Hello,

We supply spraying equipment to growers with small, steep plots that a tractor can't enter. We would like you to design a battery-powered, eight-rotor spray drone that carries 10 litres. We expect to sell 100 a year.

It should empty its tank in one flight of 0.18 hours (about 11 minutes) on a charge. The liquid leaves at 3 bar, from outlets spread over at least 1.6 m. Half the time it is fertiliser. The drone works outdoors in the wet, from -15 to 40 °C.

Our dealers already stock the batteries: 12 cells, 44.4 V, 8 Ah, 195 x 78 x 68 mm, 1.9 kg each, with XT90 plugs. How many you use is up to you. With batteries but no liquid, the aircraft should weigh no more than 18 kg.

Pilots take off from narrow tracks, so keep it within 2.2 m over the turning blades. On the truck it gets a space 1.5 m square and 1 m high. One person must be able to get it ready for that space without tools.

Landings are rough. With a full tank it must survive touching hard ground at 1 m/s and fly again. If one motor or one battery fails, the pilot must still be able to bring it down under control. A blocked filter has to be cleared in the field with the tank full.

The builder is a small machine shop that also cuts sheet. It has no carbon-fibre sheet, and we don't want injection moulds made for a run this small.

Regards

---

**Twenty-six kilos on eight rotors**

The brief allows 18 kg plus 10 kg of liquid, which is 275 N, or 34 N a rotor. I aim lower, at 14 kg dry, or 14.9 kg with the radio. Adding up the pieces gives about 16 kg, so I work with 26 kg at take-off: 255 N, 32 N a rotor. Steering and gusts need a reserve, so each rotor must reach 55 N. That is 440 N in all, 1.7 times the weight, and still 1.6 times at the brief's limit.

The 2.2 m limit sets the propellers. With the motors on a 750 mm radius, neighbours stand 574 mm apart. Nineteen-inch blades (483 mm) leave 91 mm between tips and span 1,983 mm. Twenty-two-inch blades with the same gap would need an 849 mm radius and span 2.26 m, which is too wide. Seventeen-inch blades need about 12% more power, since hover power goes as one over diameter, and that costs the flight time.

At 32 N the ideal hover power is about 270 W a rotor. At 58% overall efficiency, eight take 3.7 kW full. Empty, that falls by (16/26)^1.5 to 1.8 kW. I allow a mean of 3 kW. Two packs hold 710 Wh, and 80% of that lasts 0.19 h. One pack lasts little more than half as long, and a third brings the aircraft to the 18 kg limit. So there are two, strapped on the deck either side of the middle.

The motors are bought outrunners, 180 rpm per volt, driving the propellers directly. Their 1.3 N m peak at 6,600 rpm is 900 W, their rating. At the same 58%, 55 N takes about 1,050 W from the packs, but the speed controllers stop at 1,000 W, or about 53 N. A more efficient propeller or motor must close that gap before release. A gearbox would add mass and wear without helping.

**Getting it onto the truck**

A 1,983 mm aircraft must fit into 1.5 m. Detachable arms would mean opening eight power plugs in the wet each time. Arms that swing a quarter turn sideways leave the motors 452 mm apart, with overlapping blade circles, and lift then works across the hinge, where any play lets the arm wobble. So the arms fold down, and that sets the height of the legs. The pivot is 691 mm up, and arm plus blade reach 798 mm from it, so they can't hang straight down. Folding 63° from the flying position leaves a blade lying along the arm just over 20 mm off the floor, and the width is about 1,280 mm.

The hinge carries 55 N x 557 mm, about 31 N m. If the latch pin took this, 22 mm from the pivot, its play would grow 25-fold at the motor. Instead, lift presses a heel on the knuckle against the floor of the hinge bracket, 12 to 20 mm behind the pivot. At the nearer edge that is 2.6 kN, and the 6 mm pivot screw sees 46 MPa in double shear. The spring-loaded pin stops the arm from dropping and, in a second notch, holds it folded. It bottoms in parallel notches, so load can't wedge it, and two fingers draw it against 7 to 14 N. Two O-rings seal the pivot bushes and brake a freed arm.

Brackets and knuckles are 6061-T6; 800 of each a year suits milling. The arm is a bought carbon tube, 25 x 21 mm. Where the knuckle's spigot ends it sees 55 N x 464 mm over 770 mm³, or 33 MPa.

**A hub without carbon sheet**

Two 2.5 mm plates stand 35 mm apart and take each arm's moment as a couple: 55 N x 587 mm over 37.5 mm is 860 N. Two spring pins through both plates carry it, 430 N each, so the screws only clamp. Aluminium plates would be nearly half as heavy again as glass-epoxy of the same thickness. I use G10 here and phenolic laminate for lightly loaded sheet pieces. Both are routed, so every slot and inner corner must admit a cutter.

**Ten litres underneath**

The tank hangs centrally, so the balance hardly moves as it empties. A tank on the deck would raise the weight and take the packs' place. It is rotationally moulded HDPE, which resists fertiliser and needs only a simple mould. That asks for even 3 mm walls, tapered sides and large radii. The pyramid floor drains to a small sump with the outlet in its middle, and a spout brings the filler out past the hub's rim. Four M5 screws from the deck hold it in blind lugs, so no screw reaches the liquid. The tank is 230 mm wide and slides out between leg tubes 236 mm apart.

Below the sump come a ball cock, then the strainer, then the pump. Shut the cock and the strainer can come off with the tank full. The elbow under it is bought as one that swivels on its thread: a stiff one would hit the pump plate as it turned. Six nozzles at 0.39 l/min take 2.3 l/min at 3 bar. The pump is a bought diaphragm unit for 3 l/min, with a 5 bar cut-out.

The boom spans 1,830 mm between its outer nozzles and lies under two of the arms. A one-piece boom would be awkward on the truck, so it is two halves, each held by thumb screws in two slit hangers. The hose tee seals itself when a half is drawn out.

**180 amps and no common fuse**

Full hover draws 3,700 W / 44.4 V = 83 A. The speed controllers limit themselves to 22.5 A each, 180 A in all. One main fuse could drop the aircraft, so the power board joins both packs and feeds each arm through its own 30 A fuse. Each controller sits in its motor mount, cooled through slots. The wires run through a 12 mm tunnel under the pivot, and a bow in the hub takes up the 12 mm of slack that folding adds. The board must be varnished, because the rim is open at the arms. The flight controller sits under a gasketed cover.

**Rough ground**

The legs are 5/8 inch aluminium tube with 1.7 mm walls; the undercarriage's other tubes have 1.2 mm. Carbon legs would be lighter, but they splinter where aluminium bends. The legs have no hole at the rung, where landing bends them most. I estimate 190 MPa in them at 1 m/s with a full tank, against a yield of about 275 MPa, and 180 MPa in the hub plates.

**Building and servicing**

Each arm is built and wired aside, then screwed to the lower plate. The power board follows, then the upper plate, the controller tray and the cover. The side frames are bonded in a jig and pushed into the leg brackets, then the tank slides in. Pump and hoses come next. The propellers go on last but for boom and packs, after each motor's direction is checked. The fuses are reached through a hatch under the controller tray.

**Against the brief**

- 10 litres: about 10.5 to the brim by my estimate; to be measured.
- 0.18 h: 0.19 h on the estimated mean power, of which spraying 10 litres takes 4.3 minutes; to be tested.
- 3 bar: the pump's flow at that pressure is to be tested.
- Fertiliser: missed. The tank resists it, but the ball cock and the fittings at pump and nozzles are brass, which ammonium fertiliser attacks. They must become stainless steel or polypropylene.
- Outlets over 1.6 m: met, 1.83 m.
- 2.2 m over the blades: met, 1.98 m.
- Dealers' packs: met; two fit the straps and plugs.
- Truck space: met, 1.28 m across in 1.5 m and 0.87 m high in 1 m, by one person without tools. Each propeller must first be turned along its arm. The cock must be shut and both boom halves drawn before the two arms over them fold, and the halves travel loose.
- 18 kg: about 16 kg estimated, 2 kg over my own aim; to be weighed.
- Landing at 1 m/s: to be tested. There is no damper, and I expect the legs to yield at about 1.4 m/s.
- One motor lost: balance leaves at most six rotors' worth, about 320 N at 53 N each, against 255 N, and holding the heading takes some of that. To be tested.
- One battery lost: missed. The other carries 83 A through a 90 A plug, with little left for climbing, which is to be tested; but joined directly, a sound pack also feeds a shorted or emptier one, which can catch fire. Before release each pack needs an ideal diode on the power board; its heat, and where the motors' braking current then goes, have to be worked out.
- Filter cleared with a full tank: to be tested. It depends on the swivelling elbow, whose arm reaches 2 mm below the pump plate's top edge.
- Wet, and -15 to 40 °C: to be tested. The motors are open, and cold packs give less. The flight time has only 5% to spare, so in cold weather, and not only in frost, the packs must start warm. That needs a box for both, heated from the truck's socket and held by a thermostat, with each aircraft. It isn't in the model yet; how warm is to be tested.
- Builder and 100 a year: met as to materials, with no carbon sheet to cut and no injection moulds. The tank and the power board come from outside makers. Whether the shop has the hours for 100 aircraft isn't shown; its machining times have to be worked out.

Other weak spots: at full throttle each battery plug runs at its 90 A rating, and packs that share unevenly take one past it, so its heating has to be worked out. The tank has no baffles; if flight tests show that sloshing upsets the steering, it must get some. There is no stop button; the pilot disarms by radio, then pulls the plugs. These lie inside the ring of blades, where a stray command could cut a hand. Safe handling is therefore missed: before release the flight controller needs a safety switch, set where no blade can reach the hand, that holds all eight throttles off while anyone handles the aircraft, but can't stop them in flight, even if it fails. Where it goes and how its lead runs have to be worked out: the skids end half a metre inside the blades' edge, and the boom, which reaches further, comes off. The model still lacks both this switch and the packs' ideal diodes.

design.py (build123d, millimetres) builds the pieces and their assembly, and ends with product, the parts list, where each made piece names the folder of its shop programs. Its other words: bodies: what moves as one, the first standing still; joins: how the copies of a body hold; joints: a tree, each at 0 in the pose drawn; stops: copies that meet at the end of a range; springs: their two ends; cables: drawn only; order: each copy with the way it comes from, and how far; show: about six seconds of the product at work; beside: lies by the product; carries: the load of its use; yearly: how many are made in a year; spec: the ratings, loads, sizes and flows of such a product; drives: what moves each axis; tools: tool points with their payload; balances: it walks, flies, swims or balances. Part 1 of 4:

FILE: design.py
"""Eight-rotor crop sprayer, 10 litres, with folding arms.

 The nose points to -y. The two packs and the two
halves of the spray boom come off without tools."""
import math
from functools import cache

from build123d import *


# ---------------------------------------------------------------- screws
CLEAR = {3: 3.4, 4: 4.5, 5: 5.5}  # clearance holes
PITCH = {3: 0.5, 4: 0.7, 5: 0.8}
BUTTON_HEAD = {3: (5.7, 1.65, 2), 4: (7.6, 2.2, 2.5), 5: (9.5, 2.75, 3)}  # ISO 7380: across, high, key
CAP_HEAD = {3: (5.5, 3, 2.5), 4: (7, 4, 3)}  # ISO 4762
HEXAGON_HEAD = {3: (5.5, 2)}  # ISO 4017: flats, high
WASHER_D, WASHER_T = 7, 0.5  # M3, captive under a head or forged on it
THUMB_HEAD_D, THUMB_HEAD_T, THUMB_COLLAR_D, THUMB_H, THUMB_GROOVES = 12, 2.5, 6, 7.5, 34  # DIN 464 M3
LOCK_NUT = {3: (5.5, 2.4, 4), 5: (8, 4.7, 6.2)}  # ISO 10511: flats, hexagon's height, height
BOLT_HOLE = 3.2  # M3 cross bolts through tubes
RUN_OUT = 2  # a blind hole is drilled so much deeper than its thread

# ---------------------------------------------------------------- hub
ARMS = 8
ARM_STEP = 360 / ARMS
SHEET = 2.5
LOWER_Z, GAP = 665, 35
FLOOR_Z = LOWER_Z + SHEET
CEILING_Z = FLOOR_Z + GAP
DECK_Z = CEILING_Z + SHEET
HUB_R, HUB_BOW_R = 213, 211  # at the arms, and midway between them
ARM_GAP = 57  # the rim is open at each arm
NOTCH_R, NOTCH_FILLET, RIM_CORNER = 183, 10, 2.5  # the lower plate is cut back for the folded arm
FILLER_R, FILLER_L = 201, 102
TAB_W, TAB_PITCH, TAB_PLAY, TAB_RELIEF, TAB_LEAD_IN = 16, 60, 0.4, 1.3, 1
SPACER_X, SPACER_AF, SPACER_STUD = (48, 84), 7, 8
COVER_D, COVER_POST_H, COVER_WALL, COVER_WALL_D = 164, 40, 1.5, 163
COVER_H = SHEET + COVER_POST_H
COVER_POST_R, COVER_CABLE_Z = 62, 10
GASKET_D, GASKET_BORE, GASKET_T, GASKET_FITTED = 166, 159.4, 2, 1.4  # the cover's wall squeezes it on the deck
HATCH_D, TRAY_D = 138, 159  # the flight controller's tray shuts a hatch over the board's plugs and fuses
BREATHER_D, BREATHER_AT = 2, (0, -55)  # the barometer's way to the outside air, through the tray into the sheltered hub
POST_AF, POST_STUD, POST_THREAD = 5.5, 6, 8
PACK_X, STRAP_Y = 135, 42
STRAP_SPAN, STRAP_W, STRAP_T, HOOK_TAPE_Z = 85, 20, 1.2, 52
STRAP_SLOT = (25, 3.6)
PAD_W, PAD_L, PAD_T = 28, 180, 5  # it keeps the pack off the screw heads
LEAD_EXITS, SIGNAL_EXIT = ((-48, -104), (48, -104)), (-48, 14)
LEAD_GROMMET, PUMP_GROMMET, COVER_GROMMET = (25, 19, 31), (16, 12, 21), (12, 8, 16)  # hole, bore, flange
GROMMET_PANEL, GROMMET_FLANGE, GROMMET_SKIN, GROMMET_ROOM = 2, 2, 0.8, 2
MAST_Y, MAST_D, MAST_L = 167, 5, 130
MAST_FOOT_D, MAST_FOOT_T, MAST_STEM_D, MAST_FOOT_H, MAST_SOCKET, MAST_THREAD = 20, 4, 10, 34, 12, 10
MAST_PIN_X, MAST_PIN_D, MAST_PIN_L, MAST_PIN_DEPTH = 7, 2, 6, 4  # a dowel keeps the compass's heading
DISH_D, DISH_T, DISH_H = 48, 3, 16
ANTENNA_D, ANTENNA_H = 50, 10
DISH_Z = DECK_Z + MAST_FOOT_H + MAST_L - 2 * MAST_SOCKET

# ---------------------------------------------------------------- arm root; x runs outward from the pivot
PIVOT_R, PIVOT_D, PIVOT_UP = 196, 6, 6  # pivot and latch lie so far above the arm's axis, and the wires pass under them
PIVOT_Z = FLOOR_Z + GAP / 2 + PIVOT_UP
DIHEDRAL, FOLD = 3, 63  # folded, even a blade that hangs straight down clears the floor
BRACKET_W, BRACKET_SLOT, BRACKET_NOSE, BRACKET_FLOOR = 30, 20.2, 25, 4
BRACKET_TOP, BRACKET_SOLE = CEILING_Z - PIVOT_Z, FLOOR_Z - PIVOT_Z
BRACKET_SCREW_X, BRACKET_SCREW_L, BRACKET_BOSS, BRACKET_FILLET, BRACKET_THREAD = (-40, -20), 10, 4, 5.5, 9
BRACKET_BACK = BRACKET_BOSS - BRACKET_SCREW_X[0]
BRACKET_SCREWS = [(x, y) for x in BRACKET_SCREW_X for y in (-BRACKET_W / 2, BRACKET_W / 2)]
BRACKET_PINS = [(sum(BRACKET_SCREW_X) / 2, y) for y in (-BRACKET_W / 2, BRACKET_W / 2)]
SPRING_PIN_D, SPRING_PIN_WALL, PIN_PLAY = 4, 0.8, 0.1
FLARE, FLARE_X = 0.6, (14, 17)  # the fork's mouth is wider, and leads the brake rings in
HEEL = -BRACKET_SOLE - BRACKET_FLOOR  # lift presses the knuckle's heel on the bracket's floor, so far under the pivot
LEDGE, LEDGE_RELIEF = HEEL * math.tan(math.radians(FOLD / 2)), 1.6  # the floor's front face stops the folded arm
HEEL_TAIL, HEEL_TOE, HEEL_RELIEF, TONGUE_FILLET = 20, 4, 1.5, 5.5
TONGUE_W, TONGUE_BOSS, TONGUE_END, TONGUE_CONE = 20, 10, 34, 7
COLLAR_D, COLLAR_END, SHANK_STOCK = 25, 58, 0.5
SPIGOT_D, SPIGOT_L, SPIGOT_BORE, SPIGOT_BORE_X, ROOT_SCREW_X = 20.7, 35, 14, 48, 72  # the spigot leaves room for the glue in the narrowest tube
TUNNEL_D, TUNNEL_Z, TUNNEL_X = 12, -5, (10, 56)  # the wires' own way, apart from pivot, latch and spring; behind it they lie in an open trough
BEARER_D, BEARER_L = 8, 6  # the pivot's two dry bushes
BRAKE_BORE, BRAKE_CORD, BRAKE_GROOVE_W, BRAKE_GROOVE = 11, 2.5, 3.2, 1.85  # hard O-rings seal the bushes, and brake a freed arm with about its weight's moment
LATCH_X, LATCH_TRAVEL, LATCH_D, LATCH_SLOT, LATCH_PLAY = 22, 7, 6.35, 6.45, 0.2
LATCH_L = BRACKET_W + 2 * LATCH_PLAY  # between the knobs, which overlap the cheeks over all their travel and keep the pin in the middle
LATCH_UNDER, LATCH_OVER, LATCH_CORNER, LATCH_MOUTH = 0.1, 0.3, 2.4, 0.8  # the notches are parallel and the pin bottoms in them, so no load can wedge it
LATCH_ENTRY_X = 14  # the slot runs on inward, so that the pin goes in behind the free spring
KNOB_D, KNOB_L, KNOB_THREAD, KNOB_CHAMFER, KNOB_DISH = 12, 11.5, 4, 0.5, 9
STUD_L, STUD_NECK, STUD_RELIEF = 9, 3, 1.2
SPRING_D, SPRING_WIRE, SPRING_FITTED, SPRING_FREE, SPRING_COILS, SPRING_BORE = 6.5, 0.7, 20, 28, 12, 7  # 7 N shut, 14 N drawn
SPRING_SEAT = LATCH_X + LATCH_D / 2 + SPRING_FITTED
BRACKET_BORE = PIVOT_D + 0.02  # reamed; the shoulder screw is f9
LEAD_IN = 0.5

# ---------------------------------------------------------------- arm and its tip; x runs outward from the motor's axis
ARM_D, ARM_BORE, ARM_TUBE_L, ARM_L = 25, 21, 460, 557
MOUNT_L, MOUNT_W, MOUNT_CORNER, MOUNT_BOTTOM, MOUNT_TOP = 74, 42, 5, -16, 1
MOUNT_WALL, MOUNT_FLOOR, MOUNT_POST, MOUNT_FILLET, MOUNT_THREAD = 2, 1.5, 3.5, 3.3, 7
MOUNT_SCREWS = [(x, y) for x in (-31.5, 31.5) for y in (-16.5, 16.5)]
SOCKET_D, SOCKET_END, SOCKET_BORE, TIP_BOLT_X = 30, -72, 25.3, -61
SOCKET_SEAT = COLLAR_END + ARM_TUBE_L - ARM_L
WIRE_HOLE, WIRE_HOLE_Z, PHASE_HOLE = 12, -6, 16  # each passes its lead's plug
BUSH_PLAY, BUSH_WALL, BUSH_FLANGE, BUSH_SLIT = 0.3, 0.7, 0.8, 0.4
DRAIN_X, DRAIN_D = -32, 3.2
VENT_X, VENT_Z, VENT_H, VENT_D, VENT_DEPTH = 12, -12, 2.5, 20, 5
END_VENT_W, END_VENT_H = 20, 3
MOTOR_PLATE_T, MOTOR_PLATE_HOLE, PHASE_R = 3.04, 13, 22
ESC_L, ESC_W, ESC_H, ESC_X, ESC_TOWER = 42, 26, 9, 2, (8, 16, 14.6)
POWER_PLUG, THROTTLE_PLUG, PHASE_PLUG, PLUG_NOSE, PLUG_WALL = (10.2, 5.2, 8), (4.4, 4.2, 4), (13, 5, 9), 5, 0.8  # wide, high, long
ESC_SOCKET_Z, THROTTLE_Y, PHASE_SOCKET_Z = 5.5, 9, 11.6
MOTOR_Z = MOUNT_TOP + MOTOR_PLATE_T
MOTOR_D, MOTOR_H, MOTOR_BASE_H, MOTOR_PCD, MOTOR_SHAFT, MOTOR_STUD = 63, 36, 5, 25, 8, 3
STATOR_D, STATOR_H, STATOR_Z, STATOR_BORE, SLOTS, POLES = 55, 18, 10, 20, 24, 22
BELL_BORE, AIR_GAP, FAN_SLOTS = 60.4, 0.4, 12
BEARING_D, BEARING_W, BEARING_Z = 16, 5, (2.5, 22)  # 688ZZ
ADAPTER_D, ADAPTER_H, PROP_PCD, PILOT_D, PILOT_H = 26, 13, 18, 6, 5
ADAPTER_SEAT, ADAPTER_COUNTERBORE, ADAPTER_THREAD, FIT = 7, 6.2, 8, 0.04
PROP_HUB_H, CAP_T, CAP_DOME_D, CAP_DOME_H = 6, 3, 9, 3
# propeller 19 x 6.3: radius, chord, blade angle, thickness, leading edge ahead of the middle line
BLADE = [(9, 19, 2, 5, 9.5), (22, 22, 9, 4.8, 10.5), (38, 36, 15, 4.4, 17), (58, 49, 16, 4, 23), (85, 50, 14.5, 3.6, 23), (120, 45, 12, 3.1, 20),
         (160, 38, 9, 2.5, 16), (200, 29, 7.3, 1.9, 12), (228, 21, 6.4, 1.5, 8), (241.5, 10, 6, 1.1, 2)]
BLADE_ANGLES = (10, -8, -39, 8, 0, 6, 50, -72)
STOWED = 0  # for folding, each propeller is turned along its arm

# ---------------------------------------------------------------- undercarriage
TUBE_D, TUBE_WALL, LEG_WALL, BEND_R, TUBE_SOCKET = 15.875, 1.2, 1.7, 48, 16  # 5/8 inch tube
TRACK, LEG_Y, SPLAY, LEG_TOP_Z, LEG_TOP_X, RUNG_Z = 640, 126, 12, 645, 44, 340
SKID_TAIL, SKID_KNEE, SKID_NOSE, SKID_RISE = 228, 228, 72, 35
TEE_W, TEE_TOP, TEE_BRANCH_D, TEE_BRANCH_H, TEE_SEAT, TEE_BOLT_Z = 20, 11, 19, 30, 9.5, 20
SKID_Z = TEE_W / 2
RUNG_X = TRACK / 2 - (RUNG_Z - SKID_Z) * math.tan(math.radians(SPLAY))
LEG_SLANT = (LEG_TOP_Z - SKID_Z) / math.cos(math.radians(SPLAY))
LEG_KNEE_X = TRACK / 2 - LEG_SLANT * math.sin(math.radians(SPLAY))
LEG_BRACKET_X, LEG_BRACKET_L, LEG_BRACKET_W, LEG_BRACKET_CORNER = sum(SPACER_X) / 2, 52, 22, 6
LEG_SLIT = 1.5  # the cross bolt draws the bracket shut on the leg
CLAMP_L, CLAMP_W, CLAMP_H, CLAMP_GAP, CLAMP_SCREW, CLAMP_CORNER = 34, 8, 10.5, 1, 13, 0.8
HANGER_X, HANGER_DROP, HANGER_D, HANGER_FLANGE = (101, 215), 11, 21, 7
HANGER_EAR, HANGER_EAR_W, HANGER_SCREW_Z, HANGER_FILLET, SLIT_W = 18, 12, -13.5, 1.7, 1.8
HANGER_BORE, HANGER_LEAD_IN = 16.1, 1.2
STRIP_X = (72, 222)
HANGER_Z = RUNG_Z - CLAMP_H - SHEET - HANGER_DROP

# ---------------------------------------------------------------- tank, pump, boom
TANK_L, TANK_W, TANK_CORNER, TANK_ROUND, TANK_WALL, TANK_TAPER = 360, 230, 20, 15, 3, 2
TANK_TOP, TANK_WAIST, TANK_BOTTOM, TANK_SUMP = 644, 556, 448, 54
TANK_SCREWS = [(x, y) for x in (-84, 84) for y in (-85, 85)]  # from the deck, through sleeves that also tie the plates
LUG_D, LUG_SPIGOT, LUG_H, INSERT_D, INSERT_L, SLEEVE_D, SLEEVE_BORE = 24, 16, LOWER_Z - TANK_TOP, 6, 10, 10, 5.3
FILLER_AT, SPOUT_W, SPOUT_FOOT, SPOUT_BLEND = (-255, 80), 62, 578, 3
SPOUT_TURN, SPOUT_L, SPOUT_HEEL, SPOUT_TAPER, SPOUT_CORNER = 12, 135, 100, 5, 14  # from the filler inward, past the leg
NECK_FLANGE, NECK_THREAD, NECK_PITCH, NECK_H, NECK_BORE, NECK_SPIGOT = 62, 60, 2, 17, 50, 55
SIEVE_RIM_D, SIEVE_RIM_T, SIEVE_H, SIEVE_PLAY, SIEVE_WALL = 54, 2, 34, 0.4, 1
FILLER_CAP_D, FILLER_CAP_T, VENT_STEM, VENT_SKIRT = 66, 3, 3, 13
BOSS_D, BOSS_H, BOSS_SPIGOT, G14, G14_PITCH = 30, 8, 20, 13.16, 1.337  # G1/4 port
SEAL_BORE, SEAL_CORD, SEAL_SEAT_D, SEAL_SEAT = 13, 2, 18.2, 1.55  # O-ring under the cock's hexagon
COCK_L, COCK_THREAD, COCK_AF, COCK_BORE, COCK_BALL, COCK_STEM = 42, 9, 20, 8, 11.2, 5  # mini ball valve G1/4
COCK_NECK, COCK_H, COCK_HANDLE, COCK_SHUT = 17, 27, 24, 90
WELD_PLAY = 0.2
HOSE_D, HOSE_BORE, HOSE_BEND = 8, 5, 40
GRIP = 0.04
ELBOW_AXIS, ELBOW_REACH, ELBOW_THREAD, HOSE_STOP, ELBOW_TURN = 15.5, 21, 7, 5, 180  # the elbow lies along the cross rail, and sinks past the pump plate with the tank
SUCTION_KNEE_Z = 305  # the hose slants past the cross rail down to here
PUMP_Y, PUMP_D, PUMP_TOP, PUMP_JOINT, PUMP_HEAD_END, PUMP_PORT_Z = -46, 45, 380, 294, 240, 251
PUMP_PLATE_L, PUMP_PLATE_H, PUMP_CLAMP_X, PUMP_FOOT_T, PUMP_PORT_X = 72, 60, 16, 6, 19
PUMP_FEET = [(x, z) for x in (-29, 29) for z in (-22, 22)]
FITTING_D, FITTING_L, G18, G18_PITCH, G18_L = 13, 12, 9.73, 0.907, 5  # push-in fittings with a G1/8 stud
STRAINER_AF, STRAINER_HEX, STRAINER_THREAD, STRAINER_ROOM = 24, 16, 8, (20, 5)
HOSE_TEE_D, HOSE_TEE_REACH, HOSE_TEE_FOOT, HOSE_TEE_SCREW, PUMP_TONGUE_W = 14, 20, (10, 3.5, 30), 11, 24
BOOM_D, BOOM_BORE, BOOM_START, BOOM_L, NOZZLE_X = 16, 14, 85, 840, (285, 600, 915)  # from the middle
BOOM_OUT = 750  # a half is drawn out so far before the arm over it folds
BOOM_TIP_L, BOOM_TIP_D, BOOM_SHANK_L, BOOM_SHANK_D, BOOM_FORK_W, BOOM_FORK_L = 12, 10, 12, 13.9, 3.2, 8
BOOM_STOP_X = BOOM_START - BOOM_TIP_L + BOOM_FORK_L - 3 / 2  # the tip's fork straddles an M3 screw, which stops the half and aims its nozzles
NOZZLE_FEED_Z, NOZZLE_VALVE_Z, NOZZLE_CAP_Z, NOZZLE_PORT_X = -30, -50, -68, 11
NOZZLE_EAR, NOZZLE_WING, NOZZLE_WING_Z, NOZZLE_KNUB = 21, 13, -76, 4
FEED_Z = HANGER_Z + NOZZLE_FEED_Z

BOARD_R, BOARD_T, BOARD_LIFT = 80, 2, 8
BOARD_Z = FLOOR_Z + BOARD_LIFT
BOARD_POST_H = GAP - BOARD_LIFT - BOARD_T  # the board's posts also tie the plates, so that lift can't buckle the upper one
BOARD_SCREWS = [(29, 70), (-70, 29), (-29, -70), (70, -29)]
SOCKET_R = 66
SOCKET_PINS = [(0, -4.5, 1.9), (0, 0.5, 1.9), (-0.6, 4.8, 0.9), (1.9, 4.8, 0.9)]  # XT30 2+2: minus, plus, signal, its return
XT30 = (16, 14.4, 5.4)
PUMP_SOCKET_AT, PUMP_SOCKET, PUMP_PLUG, PUMP_PIN_PITCH, PUMP_PIN_HOLE = (47, -12), (9.8, 8.5, 9.4), (7.9, 7, 5), 3.96, 1.7  # JST VH, which no 44.4 V plug fits
LINE_PLUG, LINE_PLUG_Z, LINE_PLUG_OFF = (9, 6, 13), 442, 14  # the pump's lead parts on the leg
LEAD_PADS = [(x, -40) for x in (-30, -14, 14, 30)]  # plus and minus of each pack
LEAD_D, LEAD_CORE, LEAD_HOLE, LEAD_PITCH, SOLDER_CUP = 6, 4.2, 4.4, 11, 6
LEAD_RISE, LEAD_BEND, LEAD_TURN_Y, LEAD_SPREAD = 7, 18, -78, 9
XT90, XT90_NOSE, XT90_PIN = (21, 10.4, 26), 10, 4.5
PLUG_POSES = [((-14, -140, 777), (14, 18, 25)), ((36, -123, 756), (6, -8, -35))]
HEADER_AT, HEADER, SIGNAL_PLUG, HEADER_FLOOR, PIN_PITCH = (0, 48), (28, 8.9, 9.1), (25.2, 6.2, 11), 2.6, 2.54  # box header 2 x 8
CATCH_W, CATCH_T, CATCH_Z, CATCH_BARB = 8, 1, 4, 0.6  # the plug's latch hooks under a ramp on the header
FOAM_T, CONTROLLER, RECEIVER, RECEIVER_AT = 3, (44, 62, 16), (24, 42, 13), (48, 0)
AERIAL_AT, AERIAL_D, AERIAL_L, AERIAL_THREAD, AERIAL_PITCH, AERIAL_STUD, AERIAL_NUT = (90, 168), 8, 17, 6.35, 0.706, 7, (8, 2)  # two stubs on SMA sockets look down from opposite sides of the hub
PACK, PACK_ROUND = (78, 195, 68), 5
TIE_HEIGHTS, TIE_X, TIE_T = (540, 362), 55, 1
POWER_WIRE, THROTTLE_WIRE, PHASE_WIRE, PUMP_WIRE, SIGNAL_WIRE, ANTENNA_WIRE, AERIAL_WIRE = 4.2, 2, 2.3, 1.8, 5, 2.5, 1.2  # each 14 AWG power wire in its braided sleeve
MAST_TIE_HEIGHTS = (65, 115)
WIRE_SLACK = 20  # each arm's wires bow so far aside; folding pays 12 mm more into that bow
RADIO_AT, RADIO_H = (670, -98), 54
RADIO_OUTLINE = [(60, -78), (80, 15), (80, 70), (30, 82)]
STICK_X, STICK_Y = 42, 18
RADIO_SEAM_Z, RADIO_SEAM, RADIO_PORT = 24, 0.8, (8, 12, 4)
RADIO_KNOBS = [(-22, 62), (22, 62)]

UP = (Align.CENTER, Align.CENTER, Align.MIN)
DOWN = (Align.CENTER, Align.CENTER, Align.MAX)
FLIP, TO_X, TO_Y, FROM_X, FROM_Y = Rot(180, 0, 0), Rot(0, 90, 0), Rot(-90, 0, 0), Rot(0, -90, 0), Rot(90, 0, 0)


def polar(r, angle, across=0.0):
    """A point r out along the angle, and so far to its left."""
    c, s = math.cos(math.radians(angle)), math.sin(math.radians(angle))
    return r * c - across * s, r * s + across * c


def turned(points, plane=Plane.XZ):
    """Half a section, as a sketch to revolve."""
    with BuildSketch(plane) as half:
        with BuildLine():
            Polyline(*points, close=True)
        make_face()
    return half.sketch


@cache
def tapped(d, depth):
    """A blind tapped hole that goes down from z = 0."""
    core = (d - PITCH[d]) / 2
    with BuildPart() as hole:
        revolve(turned([(0, 0), (d / 2, 0), (d / 2, -depth), (core, -depth), (core, -depth - RUN_OUT), (0, -depth - RUN_OUT - 0.6 * core)]), Axis.Z)
    return hole.part


@cache
def drilled(d, depth):
    """A blind hole that goes down from z = 0, and ends in the drill's point."""
    with BuildPart() as hole:
        revolve(turned([(0, 0), (d / 2, 0), (d / 2, -depth), (0, -depth - 0.3 * d)]), Axis.Z)
    return hole.part


def piped(path, d, bore=0.0):
    """A tube, hose or lead along a path."""
    with BuildPart() as pipe:
        with BuildSketch(Plane(path @ 0, z_dir=path % 0)):
            Circle(d / 2)
            if bore:
                Circle(bore / 2, mode=Mode.SUBTRACT)
        sweep(path=path)
    return pipe.part


def bent(points, radius):
    """A path through the points with every corner rounded; it needn't lie in one plane."""
    with BuildLine() as path:
        start = points[0]
        for before, corner, after in zip(points, points[1:], points[2:]):
            come, go = (corner - before).normalized(), (after - corner).normalized()
            setback = radius * math.tan(math.radians(come.get_angle(go) / 2))
            Line(start, corner - come * setback)
            start = corner + go * setback
            TangentArc(corner - come * setback, start, tangent=come)
        Line(start, points[-1])
    return path.wire()


def touch(point, radius, side):
    """Where a line from the point touches a circle about the origin; side 1 is the anticlockwise one."""
    x, y = point
    return polar(radius, math.degrees(math.atan2(y, x) + side * math.acos(radius / math.hypot(x, y))))


def hollow_corners(outline):
    """The corners at which the outline that is being sketched turns inward."""
    face = outline.face()
    inside = lambda v: sum(face.is_inside(Vector(v) + Vector(*polar(0.05, a))) for a in range(5, 360, 15))
    return [v for v in outline.vertices() if inside(v) > 13]


# ================================================================ hub
def arm_points(points):
    """Points about one arm's pivot, repeated at every arm."""
    return [polar(PIVOT_R + x, k * ARM_STEP, y) for k in range(ARMS) for x, y in points]


SPACERS = [(sx * x, sy * LEG_Y) for sx in (1, -1) for sy in (-1, 1) for x in SPACER_X]
COVER_POSTS = [polar(COVER_POST_R, 45 + 90 * k) for k in range(4)]
AERIALS = [(side * AERIAL_AT[0], side * AERIAL_AT[1]) for side in (1, -1)]


def frame_holes():
    """What both hub plates have: the brackets' screws and pins, spacer and tank screws, and the fillers' slots."""
    with BuildSketch() as holes:
        with Locations(*arm_points(BRACKET_SCREWS)):
            Circle(CLEAR[3] / 2)
        with Locations(*arm_points(BRACKET_PINS)):
            Circle((SPRING_PIN_D + PIN_PLAY) / 2)
        with Locations(*SPACERS):
            Circle(CLEAR[4] / 2)
        with Locations(*TANK_SCREWS):
            Circle(CLEAR[5] / 2)
        with PolarLocations(FILLER_R + SHEET / 2, ARMS, ARM_STEP / 2), GridLocations(0, TAB_PITCH, 1, 2):
            SlotCenterToCenter(TAB_W, SHEET + TAB_PLAY, rotation=90)
    return holes.sketch


def grommet_seat(size):
    """A grommet's hole, with a spot face that thins the sheet to its groove."""
    hole, _, flange = size
    with BuildPart() as seat:
        Cylinder(hole / 2, SHEET, align=UP)
        with Locations((0, 0, GROMMET_PANEL)):
            Cylinder((flange + GROMMET_ROOM) / 2, SHEET, align=UP)
    return seat.part


def make_lower_plate():
    with BuildPart() as plate:
        with BuildSketch() as outline:
            Polygon(*arm_points([(HUB_R - PIVOT_R, -ARM_GAP / 2), (NOTCH_R - PIVOT_R, -ARM_GAP / 2), (NOTCH_R - PIVOT_R, ARM_GAP / 2), (HUB_R - PIVOT_R, ARM_GAP / 2)]), align=None)
            roots, tips = outline.vertices().group_by(lambda corner: round(math.hypot(corner.X, corner.Y)))
            fillet(roots, NOTCH_FILLET)
            fillet(tips, RIM_CORNER)
            add(frame_holes(), mode=Mode.SUBTRACT)
            with Locations(*AERIALS):
                Circle(AERIAL_THREAD / 2 + PIN_PLAY, mode=Mode.SUBTRACT)
            with Locations(*BOARD_SCREWS):
                Circle(CLEAR[3] / 2, mode=Mode.SUBTRACT)
        extrude(amount=SHEET)
    return plate.part


def make_upper_plate():
    with BuildPart() as plate:
        with BuildSketch():
            with BuildLine():
                for k in range(ARMS):
                    angle = k * ARM_STEP
                    Line(polar(HUB_R, angle, -ARM_GAP / 2), polar(HUB_R, angle, ARM_GAP / 2))
                    ThreePointArc(polar(HUB_R, angle, ARM_GAP / 2), polar(HUB_BOW_R, angle + ARM_STEP / 2), polar(HUB_R, angle + ARM_STEP, -ARM_GAP / 2))
            make_face()
            add(frame_holes(), mode=Mode.SUBTRACT)
            with GridLocations(2 * PACK_X, 2 * STRAP_Y, 2, 2), GridLocations(STRAP_SPAN, 0, 2, 1):
                SlotOverall(*STRAP_SLOT, rotation=90, mode=Mode.SUBTRACT)
            Circle(HATCH_D / 2, mode=Mode.SUBTRACT)
            with Locations(*BOARD_SCREWS):
                Circle(CLEAR[3] / 2, mode=Mode.SUBTRACT)
            with Locations((0, MAST_Y)):  # the mast's screw and dowel
                Circle(CLEAR[4] / 2, mode=Mode.SUBTRACT)
                with Locations((MAST_PIN_X, 0)):
                    Circle((MAST_PIN_D + PIN_PLAY) / 2, mode=Mode.SUBTRACT)
        extrude(amount=SHEET)
        with Locations(*LEAD_EXITS):
            add(grommet_seat(LEAD_GROMMET), mode=Mode.SUBTRACT)
    return plate.part


def make_controller_tray():
    with BuildPart() as tray:
        with BuildSketch():
            Circle(TRAY_D / 2)
            with Locations(*BOARD_SCREWS, *COVER_POSTS):
                Circle(CLEAR[3] / 2, mode=Mode.SUBTRACT)
            with Locations(BREATHER_AT):
                Circle(BREATHER_D / 2, mode=Mode.SUBTRACT)
        extrude(amount=SHEET)
        with Locations(SIGNAL_EXIT):
            add(grommet_seat(LEAD_GROMMET), mode=Mode.SUBTRACT)
    return tray.part


def make_rim_filler():
    with BuildPart() as filler:
        with BuildSketch() as outline:
            Rectangle(FILLER_L, GAP)
            with GridLocations(TAB_PITCH, 0, 2, 1):
                Rectangle(TAB_W, GAP + 2 * SHEET)
                with GridLocations(TAB_W + 2 * TAB_RELIEF, GAP, 2, 2):
                    Circle(TAB_RELIEF, mode=Mode.SUBTRACT)  # the cutter's relief at each tab's root
            chamfer([v for v in outline.vertices() if abs(v.Y) > GAP / 2 + SHEET / 2], TAB_LEAD_IN)
        extrude(amount=SHEET)
    return filler.part


def make_lead_filler():
    """The rim filler by which the pump's lead leaves."""
    with BuildPart() as filler:
        add(make_rim_filler())
        add(grommet_seat(PUMP_GROMMET), mode=Mode.SUBTRACT)
    return filler.part


def make_cover_lid():
    with BuildPart() as lid:
        with BuildSketch():
            Circle(COVER_D / 2)
            with Locations(*COVER_POSTS):
                Circle(CLEAR[3] / 2, mode=Mode.SUBTRACT)
        extrude(amount=SHEET)
    return lid.part


def make_cover_wall():
    """A hoop round the tray; it is bonded to the lid, and stands on the gasket."""
    outer = COVER_WALL_D / 2
    with BuildPart() as wall:
        with BuildSketch():
            Circle(outer)
            Circle(outer - COVER_WALL, mode=Mode.SUBTRACT)
        extrude(amount=COVER_H - GASKET_FITTED)
        with Locations(Pos(0, 0, COVER_CABLE_Z) * TO_Y):  # way in for the antenna's cable
            Cylinder(COVER_GROMMET[0] / 2, COVER_D, align=UP, mode=Mode.SUBTRACT)
    return wall.part


def make_cover_gasket():
    with BuildPart() as gasket:
        with BuildSketch():
            Circle(GASKET_D / 2)
            Circle(GASKET_BORE / 2, mode=Mode.SUBTRACT)
        extrude(amount=GASKET_T)
    return gasket.part


def make_grip_pad():
    with BuildPart() as pad:
        with BuildSketch():
            RectangleRounded(PAD_W, PAD_L, 3)
        extrude(amount=PAD_T)
    return pad.part


def strap_loop(out):
    """The area inside a strap's loop, out from its middle line; the deck is at y = 0."""
    half, under, flank, over = STRAP_SPAN / 2, -SHEET - STRAP_T / 2, (PACK[0] + STRAP_T) / 2, PAD_T + PACK[2] + STRAP_T / 2
    with BuildSketch() as loop:
        with BuildLine():
            side, radii = [(half, under), (half, 3), (flank, 20), (flank, over)], [1.5, 10, 10, PACK_ROUND + STRAP_T / 2]
            FilletPolyline(*side, *[(-x, y) for x, y in side[::-1]], radius=radii + radii[::-1], close=True)
        make_face()
        offset(amount=out)
    return loop.sketch


def make_strap():
    with BuildPart() as strap:
        with BuildSketch(Plane.XZ):
            add(strap_loop(STRAP_T / 2))
            add(strap_loop(-STRAP_T / 2), mode=Mode.SUBTRACT)
        extrude(amount=STRAP_W / 2, both=True)
    return strap.part


def make_strap_hook_tape():
    with BuildPart() as tape:
        with BuildSketch(Plane.XZ):
            add(strap_loop(1.5 * STRAP_T))
            add(strap_loop(STRAP_T / 2), mode=Mode.SUBTRACT)
            with Locations((0, HOOK_TAPE_Z)):
                Rectangle(2 * STRAP_SPAN, PACK[2], align=(Align.CENTER, Align.MIN), mode=Mode.INTERSECT)
        extrude(amount=STRAP_W / 2, both=True)
    return tape.part


MAST_FOOT_PROFILE = [(MAST_STEM_D / 2 - LEAD_IN, MAST_FOOT_H), (MAST_STEM_D / 2, MAST_FOOT_H - LEAD_IN), (MAST_STEM_D / 2, 3 * MAST_FOOT_T),
                     (MAST_FOOT_D / 2, MAST_FOOT_T), (MAST_FOOT_D / 2, 0)]
DISH_PROFILE = [(MAST_STEM_D / 2 - LEAD_IN, 0), (MAST_STEM_D / 2, LEAD_IN), (MAST_STEM_D / 2, DISH_H - 2 * DISH_T), (DISH_D / 2, DISH_H - DISH_T), (DISH_D / 2, DISH_H)]
MAST_BORE = MAST_D + 0.1


def make_mast_foot():
    with BuildPart() as foot:
        revolve(turned([(0, MAST_FOOT_H), *MAST_FOOT_PROFILE, (0, 0)]), Axis.Z)
        with Locations((0, 0, MAST_FOOT_H)):
            Cylinder(MAST_BORE / 2, MAST_SOCKET, align=DOWN, mode=Mode.SUBTRACT)
        with Locations(FLIP):
            add(tapped(4, MAST_THREAD), mode=Mode.SUBTRACT)
        with Locations(Pos(MAST_PIN_X, 0) * FLIP):
            add(drilled(MAST_PIN_D, MAST_PIN_DEPTH), mode=Mode.SUBTRACT)
    return foot.part


def make_antenna_dish():
    with BuildPart() as dish:
        revolve(turned([(0, 0), *DISH_PROFILE, (0, DISH_H)]), Axis.Z)
        Cylinder(MAST_BORE / 2, MAST_SOCKET, align=UP, mode=Mode.SUBTRACT)
    return dish.part


def make_mast_rod():
    with BuildPart() as rod:
        Cylinder(MAST_D / 2, MAST_L, align=UP)
    return rod.part


def make_antenna():
    with BuildPart() as puck:
        Cylinder(ANTENNA_D / 2, ANTENNA_H, align=UP)
        fillet(puck.edges().group_by(Axis.Z)[-1], ANTENNA_H / 2)
        with BuildSketch(Plane.XY.offset(ANTENNA_H)):  # the compass's arrow points to the nose
            Triangle(a=8, b=12, c=12, rotation=180)
        extrude(amount=-0.4, mode=Mode.SUBTRACT)
    return puck.part


# ================================================================ folding root
def bracket_plan():
    """The hinge bracket from above: two walls, each with a rib for its screws and pin."""
    with BuildSketch() as plan:
        with Locations((-BRACKET_BACK, 0)):
            Rectangle(BRACKET_BACK + BRACKET_NOSE, BRACKET_W, align=(Align.MIN, Align.CENTER))
        with Locations(*BRACKET_PINS):
            SlotCenterToCenter(BRACKET_SCREW_X[1] - BRACKET_SCREW_X[0], 2 * BRACKET_BOSS)
        fillet(hollow_corners(plan), BRACKET_FILLET)
    return plan.sketch


def latch_notch():
    """Along the arm. Lift goes through the heel, so the pin has more play above than below."""
    with BuildSketch() as notch:
        with Locations((LATCH_X - LATCH_D / 2, -LATCH_D / 2 - LATCH_UNDER)):
            RectangleRounded(BRACKET_NOSE, LATCH_D + LATCH_UNDER + LATCH_OVER, LATCH_CORNER, align=Align.MIN)
    return notch.sketch


def bracket_side():
    """The cheeks from the side: round noses on which the latch pin rides, with a notch for the spread arm and one for the folded arm."""
    with BuildSketch() as side:
        Circle(BRACKET_NOSE)
        Rectangle(BRACKET_BACK + 1, 2 * BRACKET_NOSE, align=(Align.MAX, Align.CENTER))
        with Locations((0, BRACKET_SOLE)):
            Rectangle(4 * BRACKET_BACK, GAP, align=(Align.CENTER, Align.MIN), mode=Mode.INTERSECT)
        for angle in (DIHEDRAL, DIHEDRAL - FOLD):
            add(latch_notch(), rotation=angle, mode=Mode.SUBTRACT)
        corners = side.vertices().filter_by(lambda v: v.X > 0 and abs(math.hypot(v.X, v.Y) - BRACKET_NOSE) < 0.01).sort_by(Axis.Y)
        fillet(corners[2:-1], LATCH_MOUTH)
    return side.sketch


CHANNEL_WALL = [(-2 * BRACKET_BACK, BRACKET_SLOT / 2), (FLARE_X[0], BRACKET_SLOT / 2), (FLARE_X[1], BRACKET_SLOT / 2 + FLARE), (2 * BRACKET_NOSE, BRACKET_SLOT / 2 + FLARE)]
LEDGE_RELIEFS = [(-LEDGE, side * (BRACKET_SLOT / 2 - LEDGE_RELIEF)) for side in (1, -1)]


def make_hinge_bracket():
    with BuildPart() as bracket:
        with BuildSketch(Plane.XY.offset(BRACKET_SOLE)):
            add(bracket_plan())
            with Locations(*BRACKET_PINS):
                Circle(SPRING_PIN_D / 2, mode=Mode.SUBTRACT)
        extrude(amount=GAP)
        with BuildSketch(Plane.XZ):
            add(bracket_side())
        extrude(amount=BRACKET_W, both=True, mode=Mode.INTERSECT)
        with BuildSketch(Plane.XY.offset(BRACKET_SOLE)):  # channel for the knuckle and the wires; its floor ends where the folded arm passes
            Polygon(*[(x, -y) for x, y in CHANNEL_WALL], *CHANNEL_WALL[::-1], align=None)
            with Locations((-LEDGE, 0)):
                Rectangle(2 * BRACKET_BACK, BRACKET_W, align=(Align.MAX, Align.CENTER), mode=Mode.SUBTRACT)
            with Locations(*LEDGE_RELIEFS):
                Circle(LEDGE_RELIEF)
        extrude(amount=GAP, mode=Mode.SUBTRACT)
        with Locations((0, 0, -HEEL)):
            Box(3 * BRACKET_BACK, BRACKET_SLOT, GAP, align=UP, mode=Mode.SUBTRACT)
        with Locations(TO_Y):
            Cylinder(BRACKET_BORE / 2, 2 * BRACKET_W, mode=Mode.SUBTRACT)
        for end in (Pos(0, 0, BRACKET_TOP), Pos(0, 0, BRACKET_SOLE) * FLIP):
            with Locations(end), Locations(*BRACKET_SCREWS):
                add(tapped(3, BRACKET_THREAD), mode=Mode.SUBTRACT)
    return bracket.part


SPIGOT_END, SHANK = COLLAR_END + SPIGOT_L, COLLAR_D / 2 + SHANK_STOCK
KNUCKLE_TURNED = [(SPIGOT_END, SPIGOT_D / 2 - 1), (SPIGOT_END - 1, SPIGOT_D / 2), (COLLAR_END, SPIGOT_D / 2), (COLLAR_END, COLLAR_D / 2), (TONGUE_END, COLLAR_D / 2),
                  (TONGUE_END - TONGUE_CONE, COLLAR_D / 2 + TONGUE_CONE)]


def knuckle_side():
    """The knuckle from the side, before its shank is turned. The heel lies level when the arm is spread, and the ramp ahead of it upright when it is folded."""
    level = lambda x, z: polar(x, -DIHEDRAL, z)
    folded = lambda z: polar(-LEDGE, FOLD - DIHEDRAL, z)
    tail, shoulder = level(-HEEL_TAIL, HEEL_TOE - HEEL), (TONGUE_END, SHANK - PIVOT_UP)
    hollow = [level(-LEDGE / 2, HEEL_RELIEF - HEEL), folded(HEEL_RELIEF / math.cos(math.radians(FOLD)) - HEEL)]
    with BuildSketch() as side:
        with Locations((0, PIVOT_UP)):
            Circle(TONGUE_BOSS)
            Polygon(touch(tail, TONGUE_BOSS, -1), tail, level(-HEEL_TAIL, -HEEL), level(-LEDGE, -HEEL), *hollow, folded(BRACKET_SOLE), (TONGUE_END, -SHANK - PIVOT_UP),
                    (SPIGOT_END + SHANK_STOCK, -SHANK - PIVOT_UP), (SPIGOT_END + SHANK_STOCK, SHANK - PIVOT_UP), shoulder, touch(shoulder, TONGUE_BOSS, 1), align=None)
        fillet([side.vertices().sort_by_distance((x, z + PIVOT_UP))[0] for x, z in hollow], TONGUE_FILLET)
    return side.sketch


def latch_slot():
    with BuildSketch() as slot:
        with Locations(((LATCH_ENTRY_X + LATCH_X + LATCH_TRAVEL) / 2, PIVOT_UP)):
            SlotCenterToCenter(LATCH_X + LATCH_TRAVEL - LATCH_ENTRY_X, LATCH_SLOT)
    return slot.sketch


def make_knuckle():
    """The arm's axis is x."""
    back, rim = -2 * HEEL_TAIL, KNUCKLE_TURNED[-1][1]
    with BuildPart() as knuckle:
        with BuildSketch(Plane.XZ):
            add(knuckle_side())
            add(latch_slot(), mode=Mode.SUBTRACT)
            with Locations((0, PIVOT_UP)):
                Circle(BEARER_D / 2, mode=Mode.SUBTRACT)
        extrude(amount=SHANK, both=True)
        with Locations((TONGUE_END, 0)), GridLocations(0, TONGUE_W + SHANK, 1, 2):  # the tongue's flats
            Box(TONGUE_END - back, SHANK, 2 * rim, align=(Align.MAX, Align.CENTER, Align.CENTER), mode=Mode.SUBTRACT)
        revolve(turned([*KNUCKLE_TURNED, (back, rim), (back, 0), (SPIGOT_BORE_X, 0), (SPIGOT_BORE_X, SPIGOT_BORE / 2), (SPIGOT_END, SPIGOT_BORE / 2)], Plane.XY), Axis.X, mode=Mode.INTERSECT)
        with Locations(Pos(SPRING_SEAT, 0, PIVOT_UP) * TO_X):
            Cylinder(SPRING_BORE / 2, SPRING_SEAT - back, align=DOWN, mode=Mode.SUBTRACT)
        with Locations(Pos(back, 0, TUNNEL_Z) * FROM_X):
            add(drilled(TUNNEL_D, TUNNEL_X[1] - back), mode=Mode.SUBTRACT)
        with Locations((TUNNEL_X[0], 0, TUNNEL_Z)):  # the wires leave by this trough when the arm is folded
            Box(TUNNEL_X[0] - back, TUNNEL_D, rim, align=(Align.MAX, Align.CENTER, Align.MAX), mode=Mode.SUBTRACT)
        for side in (TO_Y, FROM_Y):
            with BuildSketch(Plane(Pos(0, 0, PIVOT_UP) * side).offset(TONGUE_W / 2)):
                Circle(BRAKE_BORE / 2 + BRAKE_GROOVE_W)
                Circle(BRAKE_BORE / 2, mode=Mode.SUBTRACT)
            extrude(amount=-BRAKE_GROOVE, mode=Mode.SUBTRACT)
        with Locations(Pos(ROOT_SCREW_X, 0) * TO_Y):  # tapped M3 in each wall
            Cylinder(3 / 2, COLLAR_D, mode=Mode.SUBTRACT)
    return knuckle.part


def make_pivot_bush():
    """Wrapped composite bush 6 x 8 x 6; its face lies on z = 0."""
    with BuildPart() as bush:
        Cylinder(BEARER_D / 2, BEARER_L, align=DOWN)
        chamfer(bush.edges().filter_by(GeomType.CIRCLE), 0.3)
        Cylinder(BRACKET_BORE / 2, BEARER_L, align=DOWN, mode=Mode.SUBTRACT)
    return bush.part


def o_ring(bore, cord):
    with BuildPart() as ring:
        Torus((bore + cord) / 2, cord / 2)
    return ring.part


def make_latch_knob():
    """Knurled, and dished for a fingertip."""
    with BuildPart() as knob:
        Cylinder(KNOB_D / 2, KNOB_L, align=UP)
        chamfer(knob.edges().group_by(Axis.Z)[-1], KNOB_CHAMFER)
        Cylinder(KNOB_THREAD / 2, KNOB_L, align=UP, mode=Mode.SUBTRACT)
        with Locations((0, 0, KNOB_L)):
            Cone(0, KNOB_DISH / 2, 0.3 * KNOB_DISH, align=DOWN, mode=Mode.SUBTRACT)
    return knob.part


def make_latch_pin():
    """A stud at each end takes a knob."""
    stud, neck, shoulder = KNOB_THREAD / 2, STUD_NECK / 2, LATCH_L / 2
    end = [(LATCH_D / 2, shoulder), (neck, shoulder), (neck, shoulder + STUD_RELIEF), (stud, shoulder + STUD_RELIEF), (stud, shoulder + STUD_L - LEAD_IN),
           (stud - LEAD_IN, shoulder + STUD_L), (0, shoulder + STUD_L)]
    with BuildPart() as pin:
        revolve(turned([*[(r, -z) for r, z in end[::-1]], *end]), Axis.Z)
    return pin.part


def make_latch_spring():
    with BuildPart() as spring:
        Cylinder(SPRING_D / 2, SPRING_FITTED, align=UP)
        Cylinder(SPRING_D / 2 - SPRING_WIRE, SPRING_FITTED, align=UP, mode=Mode.SUBTRACT)
    return spring.part


def make_pivot_screw():
    """Shoulder screw ISO 7379, 6 x 30, M5."""
    with BuildPart() as screw:
        revolve(turned([(0, -9.5), (2, -9.5), (2.5, -9), (2.5, -2.4), (1.93, -2.4), (1.93, 0), (2.8, 0), (PIVOT_D / 2, 0.2), (PIVOT_D / 2, BRACKET_W),
                        (5, BRACKET_W), (5, BRACKET_W + 4.1), (4.6, BRACKET_W + 4.5), (0, BRACKET_W + 4.5)]), Axis.Z)
        with BuildSketch(Plane.XY.offset(BRACKET_W + 4.5)):
            RegularPolygon(1.5, 6, major_radius=False)
        extrude(amount=-2.4, mode=Mode.SUBTRACT)
    return screw.part


# ================================================================ arm, motor, propeller
def make_arm_tube():
    with BuildPart() as tube:
        with BuildSketch(Plane.YZ):
            Circle(ARM_D / 2)
            Circle(ARM_BORE / 2, mode=Mode.SUBTRACT)
        extrude(amount=ARM_TUBE_L)
        with Locations((ROOT_SCREW_X - COLLAR_END, 0), (ARM_L + TIP_BOLT_X - COLLAR_END, 0)):
            Cylinder(BOLT_HOLE / 2, 2 * ARM_D, rotation=(90, 0, 0), mode=Mode.SUBTRACT)
    return tube.part


def mount_plan():
    """The motor mount's box from above; all four corners are rounded."""
    with BuildSketch() as plan:
        RectangleRounded(MOUNT_L, MOUNT_W, MOUNT_CORNER)
    return plan.sketch


def mount_pocket():
    """Room for the speed controller, with a screw post in each corner."""
    with BuildSketch() as pocket:
        Rectangle(MOUNT_L - 2 * MOUNT_WALL, MOUNT_W - 2 * MOUNT_WALL)
        for x, y in MOUNT_SCREWS:
            with Locations((x + math.copysign(MOUNT_POST, x), y + math.copysign(MOUNT_POST, y))):
                Rectangle(4 * MOUNT_POST, 4 * MOUNT_POST, mode=Mode.SUBTRACT)
        fillet(hollow_corners(pocket), MOUNT_POST - 1)
        fillet([v for v in pocket.vertices() if abs(v.X) > MOUNT_L / 2 - MOUNT_WALL - 0.1 or abs(v.Y) > MOUNT_W / 2 - MOUNT_WALL - 0.1], MOUNT_FILLET)
    return pocket.sketch


VENTS = [(x, side * (MOUNT_W / 2 + VENT_D / 2 - VENT_DEPTH)) for side in (1, -1) for x in (-VENT_X, VENT_X)]


def make_motor_mount():
    with BuildPart() as mount:
        with BuildSketch(Plane.XY.offset(MOUNT_BOTTOM)):
            add(mount_plan())
        extrude(amount=MOUNT_TOP - MOUNT_BOTTOM)
        with BuildSketch(Plane.YZ.offset(SOCKET_END)):
            Circle(SOCKET_D / 2)
        extrude(amount=-MOUNT_L / 2 - SOCKET_END)
        with BuildSketch(Plane.XY.offset(MOUNT_BOTTOM + MOUNT_FLOOR)):
            add(mount_pocket())
        extrude(amount=MOUNT_TOP - MOUNT_BOTTOM, mode=Mode.SUBTRACT)
        revolve(turned([(SOCKET_END, 0), (SOCKET_END, SOCKET_BORE / 2 + LEAD_IN), (SOCKET_END + LEAD_IN, SOCKET_BORE / 2), (SOCKET_SEAT, SOCKET_BORE / 2), (SOCKET_SEAT, 0)], Plane.XY),
                Axis.X, mode=Mode.SUBTRACT)
        with Locations((-MOUNT_L / 2, 0, WIRE_HOLE_Z)):
            Cylinder(WIRE_HOLE / 2, 4 * MOUNT_WALL, rotation=(0, 90, 0), mode=Mode.SUBTRACT)
        with Locations((TIP_BOLT_X, 0)):
            Cylinder(BOLT_HOLE / 2, 2 * SOCKET_D, rotation=(90, 0, 0), mode=Mode.SUBTRACT)
        with Locations((DRAIN_X, 0, MOUNT_BOTTOM)):
            Cylinder(DRAIN_D / 2, MOUNT_FLOOR, align=UP, mode=Mode.SUBTRACT)
        with Locations((0, 0, VENT_Z)), Locations(*VENTS):
            Cylinder(VENT_D / 2, VENT_H, align=UP, mode=Mode.SUBTRACT)
        with Locations((MOUNT_L / 2, 0, MOUNT_TOP)):
            Box(4 * MOUNT_WALL, END_VENT_W, END_VENT_H, align=DOWN, mode=Mode.SUBTRACT)
        with Locations((0, 0, MOUNT_TOP)), Locations(*MOUNT_SCREWS):
            add(tapped(3, MOUNT_THREAD), mode=Mode.SUBTRACT)
    return mount.part


MOTOR_SCREWS = [polar(MOTOR_PCD / 2, 45 + 90 * k) for k in range(4)]
ADAPTER_SCREWS = [(0, PROP_PCD / 2), (0, -PROP_PCD / 2)]
PROP_SCREWS = [(PROP_PCD / 2, 0), (-PROP_PCD / 2, 0)]


def make_motor_plate():
    with BuildPart() as plate:
        with BuildSketch():
            RectangleRounded(MOUNT_L - 1, MOUNT_W, MOUNT_CORNER)
            Circle(MOTOR_PLATE_HOLE / 2, mode=Mode.SUBTRACT)
            with Locations(*MOUNT_SCREWS, *MOTOR_SCREWS):
                Circle(CLEAR[3] / 2, mode=Mode.SUBTRACT)
            with Locations((-PHASE_R, 0)):
                Circle(PHASE_HOLE / 2, mode=Mode.SUBTRACT)
        extrude(amount=MOTOR_PLATE_T)
    return plate.part


def wire_bush(hole, length):
    """It is split, and lines a hole once the plug has passed; it is glued in, and its flange lies on z = 0."""
    outer = (hole - BUSH_PLAY) / 2
    bore, flange = outer - BUSH_WALL, outer + BUSH_FLANGE
    with BuildPart() as bush:
        revolve(turned([(bore, BUSH_FLANGE), (flange, BUSH_FLANGE), (flange, 0), (outer, 0), (outer, -length), (bore, -length)]), Axis.Z)
        Box(hole, BUSH_SLIT, 4 * length, align=(Align.MAX, Align.CENTER, Align.CENTER), mode=Mode.SUBTRACT)
    return bush.part


def plug_nose(size, tight=0):
    """Two cut corners key it."""
    with BuildSketch() as nose:
        Rectangle(size[0] - 2 * PLUG_WALL + tight, size[1] - 2 * PLUG_WALL + tight)
        chamfer(nose.vertices().group_by(Axis.X)[0], PLUG_WALL)
    return nose.sketch


def cable_plug(size):
    """Its nose points to -z, and its wires leave the top."""
    with BuildPart() as plug:
        Box(*size, align=UP)
        extrude(plug_nose(size, GRIP), amount=-PLUG_NOSE)
    return plug.part

INBOARD = Rot(90, -90, 0)  # z toward the hub, y upward
ESC_SOCKETS = {POWER_PLUG: Pos(-ESC_L / 2, 0, ESC_SOCKET_Z) * INBOARD, THROTTLE_PLUG: Pos(-ESC_L / 2, THROTTLE_Y, ESC_SOCKET_Z) * INBOARD,
               PHASE_PLUG: Pos(ESC_L / 2, 0, PHASE_SOCKET_Z) * INBOARD}


def make_speed_controller():
    """Supply and throttle plug into its inner end. The motor's lead lies along its top to the raised socket, and so has slack to be plugged before the plate goes on."""
    with BuildPart() as case:
        Box(ESC_L, ESC_W, ESC_H, align=UP)
        fillet(case.edges().filter_by(Axis.X), 1.5)
        with Locations((PLUG_NOSE + 1 - ESC_L / 2, 0, ESC_H)), GridLocations(0, 3.5, 1, 6):  # cooling fins
            Box(ESC_L, 1.8, 2, align=(Align.MIN, Align.CENTER, Align.MAX), mode=Mode.SUBTRACT)
        with Locations((ESC_L / 2, 0)):
            Box(*ESC_TOWER, align=(Align.MIN, Align.CENTER, Align.MIN))
        for size, socket in ESC_SOCKETS.items():
            with BuildSketch(Plane(socket)):
                add(plug_nose(size))
            extrude(amount=-PLUG_NOSE, mode=Mode.SUBTRACT)
    return case.part


def make_motor_base():
    rim, tube, seat, top = MOTOR_D / 2, STATOR_BORE / 2, BEARING_D / 2, BEARING_Z[1] + BEARING_W
    with BuildPart() as base:
        revolve(turned([(seat, 0), (rim - 2, 0), (rim, 2), (rim, MOTOR_BASE_H), (rim - 2, MOTOR_BASE_H), (rim - 4, 2.5), (16, 2.5), (16, 7), (tube, 7), (tube, top), (seat, top),
                        (seat, BEARING_Z[1]), (seat - 1, BEARING_Z[1]), (seat - 1, BEARING_Z[0] + BEARING_W), (seat, BEARING_Z[0] + BEARING_W)]), Axis.Z)
        with Locations(*MOTOR_SCREWS):
            Cylinder(3 / 2, 6, align=UP, mode=Mode.SUBTRACT)
        with BuildSketch(), PolarLocations(PHASE_R, 6):  # cooling air comes in here, and the phase wires
            SlotOverall(15, 7, rotation=90)
        extrude(amount=3, mode=Mode.SUBTRACT)
    return base.part


def make_motor_stator():
    with BuildPart() as stator:
        with BuildSketch(Plane.XY.offset(STATOR_Z)):
            Circle(STATOR_D / 2)
            Circle(STATOR_BORE / 2, mode=Mode.SUBTRACT)
        extrude(amount=STATOR_H)
        with BuildSketch(Plane.XY.offset(STATOR_Z - 2.5)):  # the coils stand out above and below the teeth
            Circle(STATOR_D / 2 - 1.5)
            Circle(STATOR_D / 2 - 10, mode=Mode.SUBTRACT)
        extrude(amount=STATOR_H + 5)
        with PolarLocations(STATOR_D / 2 - 4.5, SLOTS):
            Box(10, 1, 3 * MOTOR_H, mode=Mode.SUBTRACT)
    return stator.part


def make_motor_bearing():
    with BuildPart() as bearing:
        Cylinder(BEARING_D / 2, BEARING_W, align=UP)
        Cylinder(MOTOR_SHAFT / 2 + 0.02, BEARING_W, align=UP, mode=Mode.SUBTRACT)
    return bearing.part


def make_motor_bell():
    rim, shaft, skirt, top, upper = MOTOR_D / 2, MOTOR_SHAFT / 2, MOTOR_BASE_H + 0.6, MOTOR_H, BEARING_Z[1] + BEARING_W + 0.05
    with BuildPart() as bell:
        revolve(turned([(0, 0.8), (shaft + 1.3, 0.8), (shaft + 1.3, BEARING_Z[0] - 0.05), (shaft, BEARING_Z[0] - 0.05), (shaft, upper), (shaft + 1.3, upper), (shaft + 1.3, top - 7), (12.5, top - 7),
                        (12.5, top - 1.5), (BELL_BORE / 2, top - 1.5), (BELL_BORE / 2, skirt), (rim, skirt), (rim, top - 0.8), (rim - 0.8, top), (shaft, top),
                        (shaft, top + MOTOR_STUD - LEAD_IN), (shaft - LEAD_IN, top + MOTOR_STUD), (0, top + MOTOR_STUD)]), Axis.Z)
        with Locations((0, 0, top - 1.5)), PolarLocations(rim, FAN_SLOTS):  # the bell's fan blows out here
            Box(6, 11, 3, align=DOWN, mode=Mode.SUBTRACT)
        with Locations((0, 0, top)), Locations(*ADAPTER_SCREWS):
            Cylinder(3 / 2, 6, align=DOWN, mode=Mode.SUBTRACT)
    return bell.part


def make_motor_magnets():
    with BuildPart() as magnets:
        with BuildSketch(Plane.XY.offset(STATOR_Z)):
            Circle(BELL_BORE / 2)
            Circle(STATOR_D / 2 + AIR_GAP, mode=Mode.SUBTRACT)
            with PolarLocations(STATOR_D / 2 + 1, POLES):
                Rectangle(2.4, 1.5, mode=Mode.SUBTRACT)
        extrude(amount=STATOR_H)
    return magnets.part


ADAPTER_PROFILE = [((PILOT_D - FIT) / 2 - LEAD_IN, ADAPTER_H + PILOT_H), ((PILOT_D - FIT) / 2, ADAPTER_H + PILOT_H - LEAD_IN), ((PILOT_D - FIT) / 2, ADAPTER_H),
                   (ADAPTER_D / 2 - 0.3, ADAPTER_H), (ADAPTER_D / 2, ADAPTER_H - 0.3), (ADAPTER_D / 2, 0)]
ADAPTER_RECESS = [((MOTOR_SHAFT + FIT) / 2 + LEAD_IN, 0), ((MOTOR_SHAFT + FIT) / 2, LEAD_IN), ((MOTOR_SHAFT + FIT) / 2, MOTOR_STUD + 1)]
CAP_PROFILE = [(CAP_DOME_D / 2 - 2, CAP_T + CAP_DOME_H), (CAP_DOME_D / 2, CAP_T + CAP_DOME_H - 2), (CAP_DOME_D / 2, CAP_T), (ADAPTER_D / 2 - 0.8, CAP_T), (ADAPTER_D / 2, CAP_T - 0.8), (ADAPTER_D / 2, 0)]


@cache
def make_propeller_adapter():
    with BuildPart() as adapter:
        revolve(turned([(0, ADAPTER_H + PILOT_H), *ADAPTER_PROFILE, *ADAPTER_RECESS, (0, MOTOR_STUD + 1)]), Axis.Z)
        with Locations((0, 0, ADAPTER_H)):
            with Locations(*ADAPTER_SCREWS):
                CounterBoreHole(CLEAR[3] / 2, ADAPTER_COUNTERBORE / 2, ADAPTER_H - ADAPTER_SEAT)
            with Locations(*PROP_SCREWS):
                add(tapped(3, ADAPTER_THREAD), mode=Mode.SUBTRACT)
    return adapter.part


@cache
def make_propeller_cap():
    with BuildPart() as cap:
        revolve(turned([(0, CAP_T + CAP_DOME_H), *CAP_PROFILE, (0, 0)]), Axis.Z)
        with Locations(*PROP_SCREWS):
            Hole(CLEAR[3] / 2)
    return cap.part


def blade_section(radius, chord, angle, thick, ahead):
    """A cambered aerofoil across a blade that lies along +x and moves toward +y."""
    stations = (1, 0.8, 0.55, 0.3, 0.12, 0.03)
    half = lambda s: max(1.3 * thick * math.sqrt(s) * (1 - s), 0.3)
    camber = lambda s: 0.13 * chord * s * (1 - s) * min(1, angle / 6) - 0.02 * chord * min(1, angle / 6)
    point = lambda s, side: Vector(radius, *polar(ahead - s * chord, angle, camber(s) + side * half(s))) + Vector(0, 0, PROP_HUB_H / 2)
    points = [*(point(s, 1) for s in stations), point(0, 0), *(point(s, -1) for s in stations[::-1])]
    return Face(Wire([Edge.make_spline(points, parameters=list(range(len(points)))), Edge.make_line(points[-1], points[0])]))


@cache
def make_anticlockwise_propeller():
    with BuildPart() as propeller:
        blade = loft([blade_section(*row) for row in BLADE], mode=Mode.PRIVATE)
        Cylinder(ADAPTER_D / 2 + 0.5, PROP_HUB_H, align=UP)
        with PolarLocations(0, 2):
            add(blade)
        Cylinder(PILOT_D / 2, 3 * PROP_HUB_H, mode=Mode.SUBTRACT)
        with Locations(*PROP_SCREWS):
            Cylinder(BOLT_HOLE / 2, 3 * PROP_HUB_H, mode=Mode.SUBTRACT)
    return propeller.part


def make_clockwise_propeller():
    with BuildPart() as propeller:
        add(make_anticlockwise_propeller())
        mirror(about=Plane.XZ, mode=Mode.REPLACE)
    return propeller.part


# ================================================================ undercarriage
RUNG_ALONG_LEG = (RUNG_Z - SKID_Z) / math.cos(math.radians(SPLAY))
LEG_KNEE = (0, 0, LEG_SLANT)
LEG_TOP_WAY = Vector(-math.cos(math.radians(SPLAY)), 0, math.sin(math.radians(SPLAY)))
TUBE_BORE = TUBE_D - 2 * TUBE_WALL
RUNG_L, RAIL_L = 2 * (LEG_Y - TEE_SEAT), 2 * (RUNG_X - TEE_SEAT)


def make_leg():
    """Along z from the skid's axis, then bent inward to lie under the hub. It has no hole at the rung, where a landing bends it most."""
    knee = Vector(LEG_KNEE)
    with BuildPart() as leg:
        with BuildLine() as path:
            FilletPolyline((0, 0, TEE_SEAT), knee, knee + LEG_TOP_WAY * (LEG_KNEE_X - LEG_TOP_X), radius=BEND_R)
        with BuildSketch(Plane.XY.offset(TEE_SEAT)):
            Circle(TUBE_D / 2)
            Circle(TUBE_D / 2 - LEG_WALL, mode=Mode.SUBTRACT)
        sweep(path=path.line)
        with Locations((0, 0, TEE_BOLT_Z)):
            Cylinder(BOLT_HOLE / 2, 2 * TUBE_D, rotation=(0, 90, 0), mode=Mode.SUBTRACT)
        with Locations(knee + LEG_TOP_WAY * (LEG_KNEE_X - LEG_BRACKET_X)):
            Cylinder(CLEAR[4] / 2, 2 * TUBE_D, rotation=(0, SPLAY, 0), mode=Mode.SUBTRACT)
    return leg.part
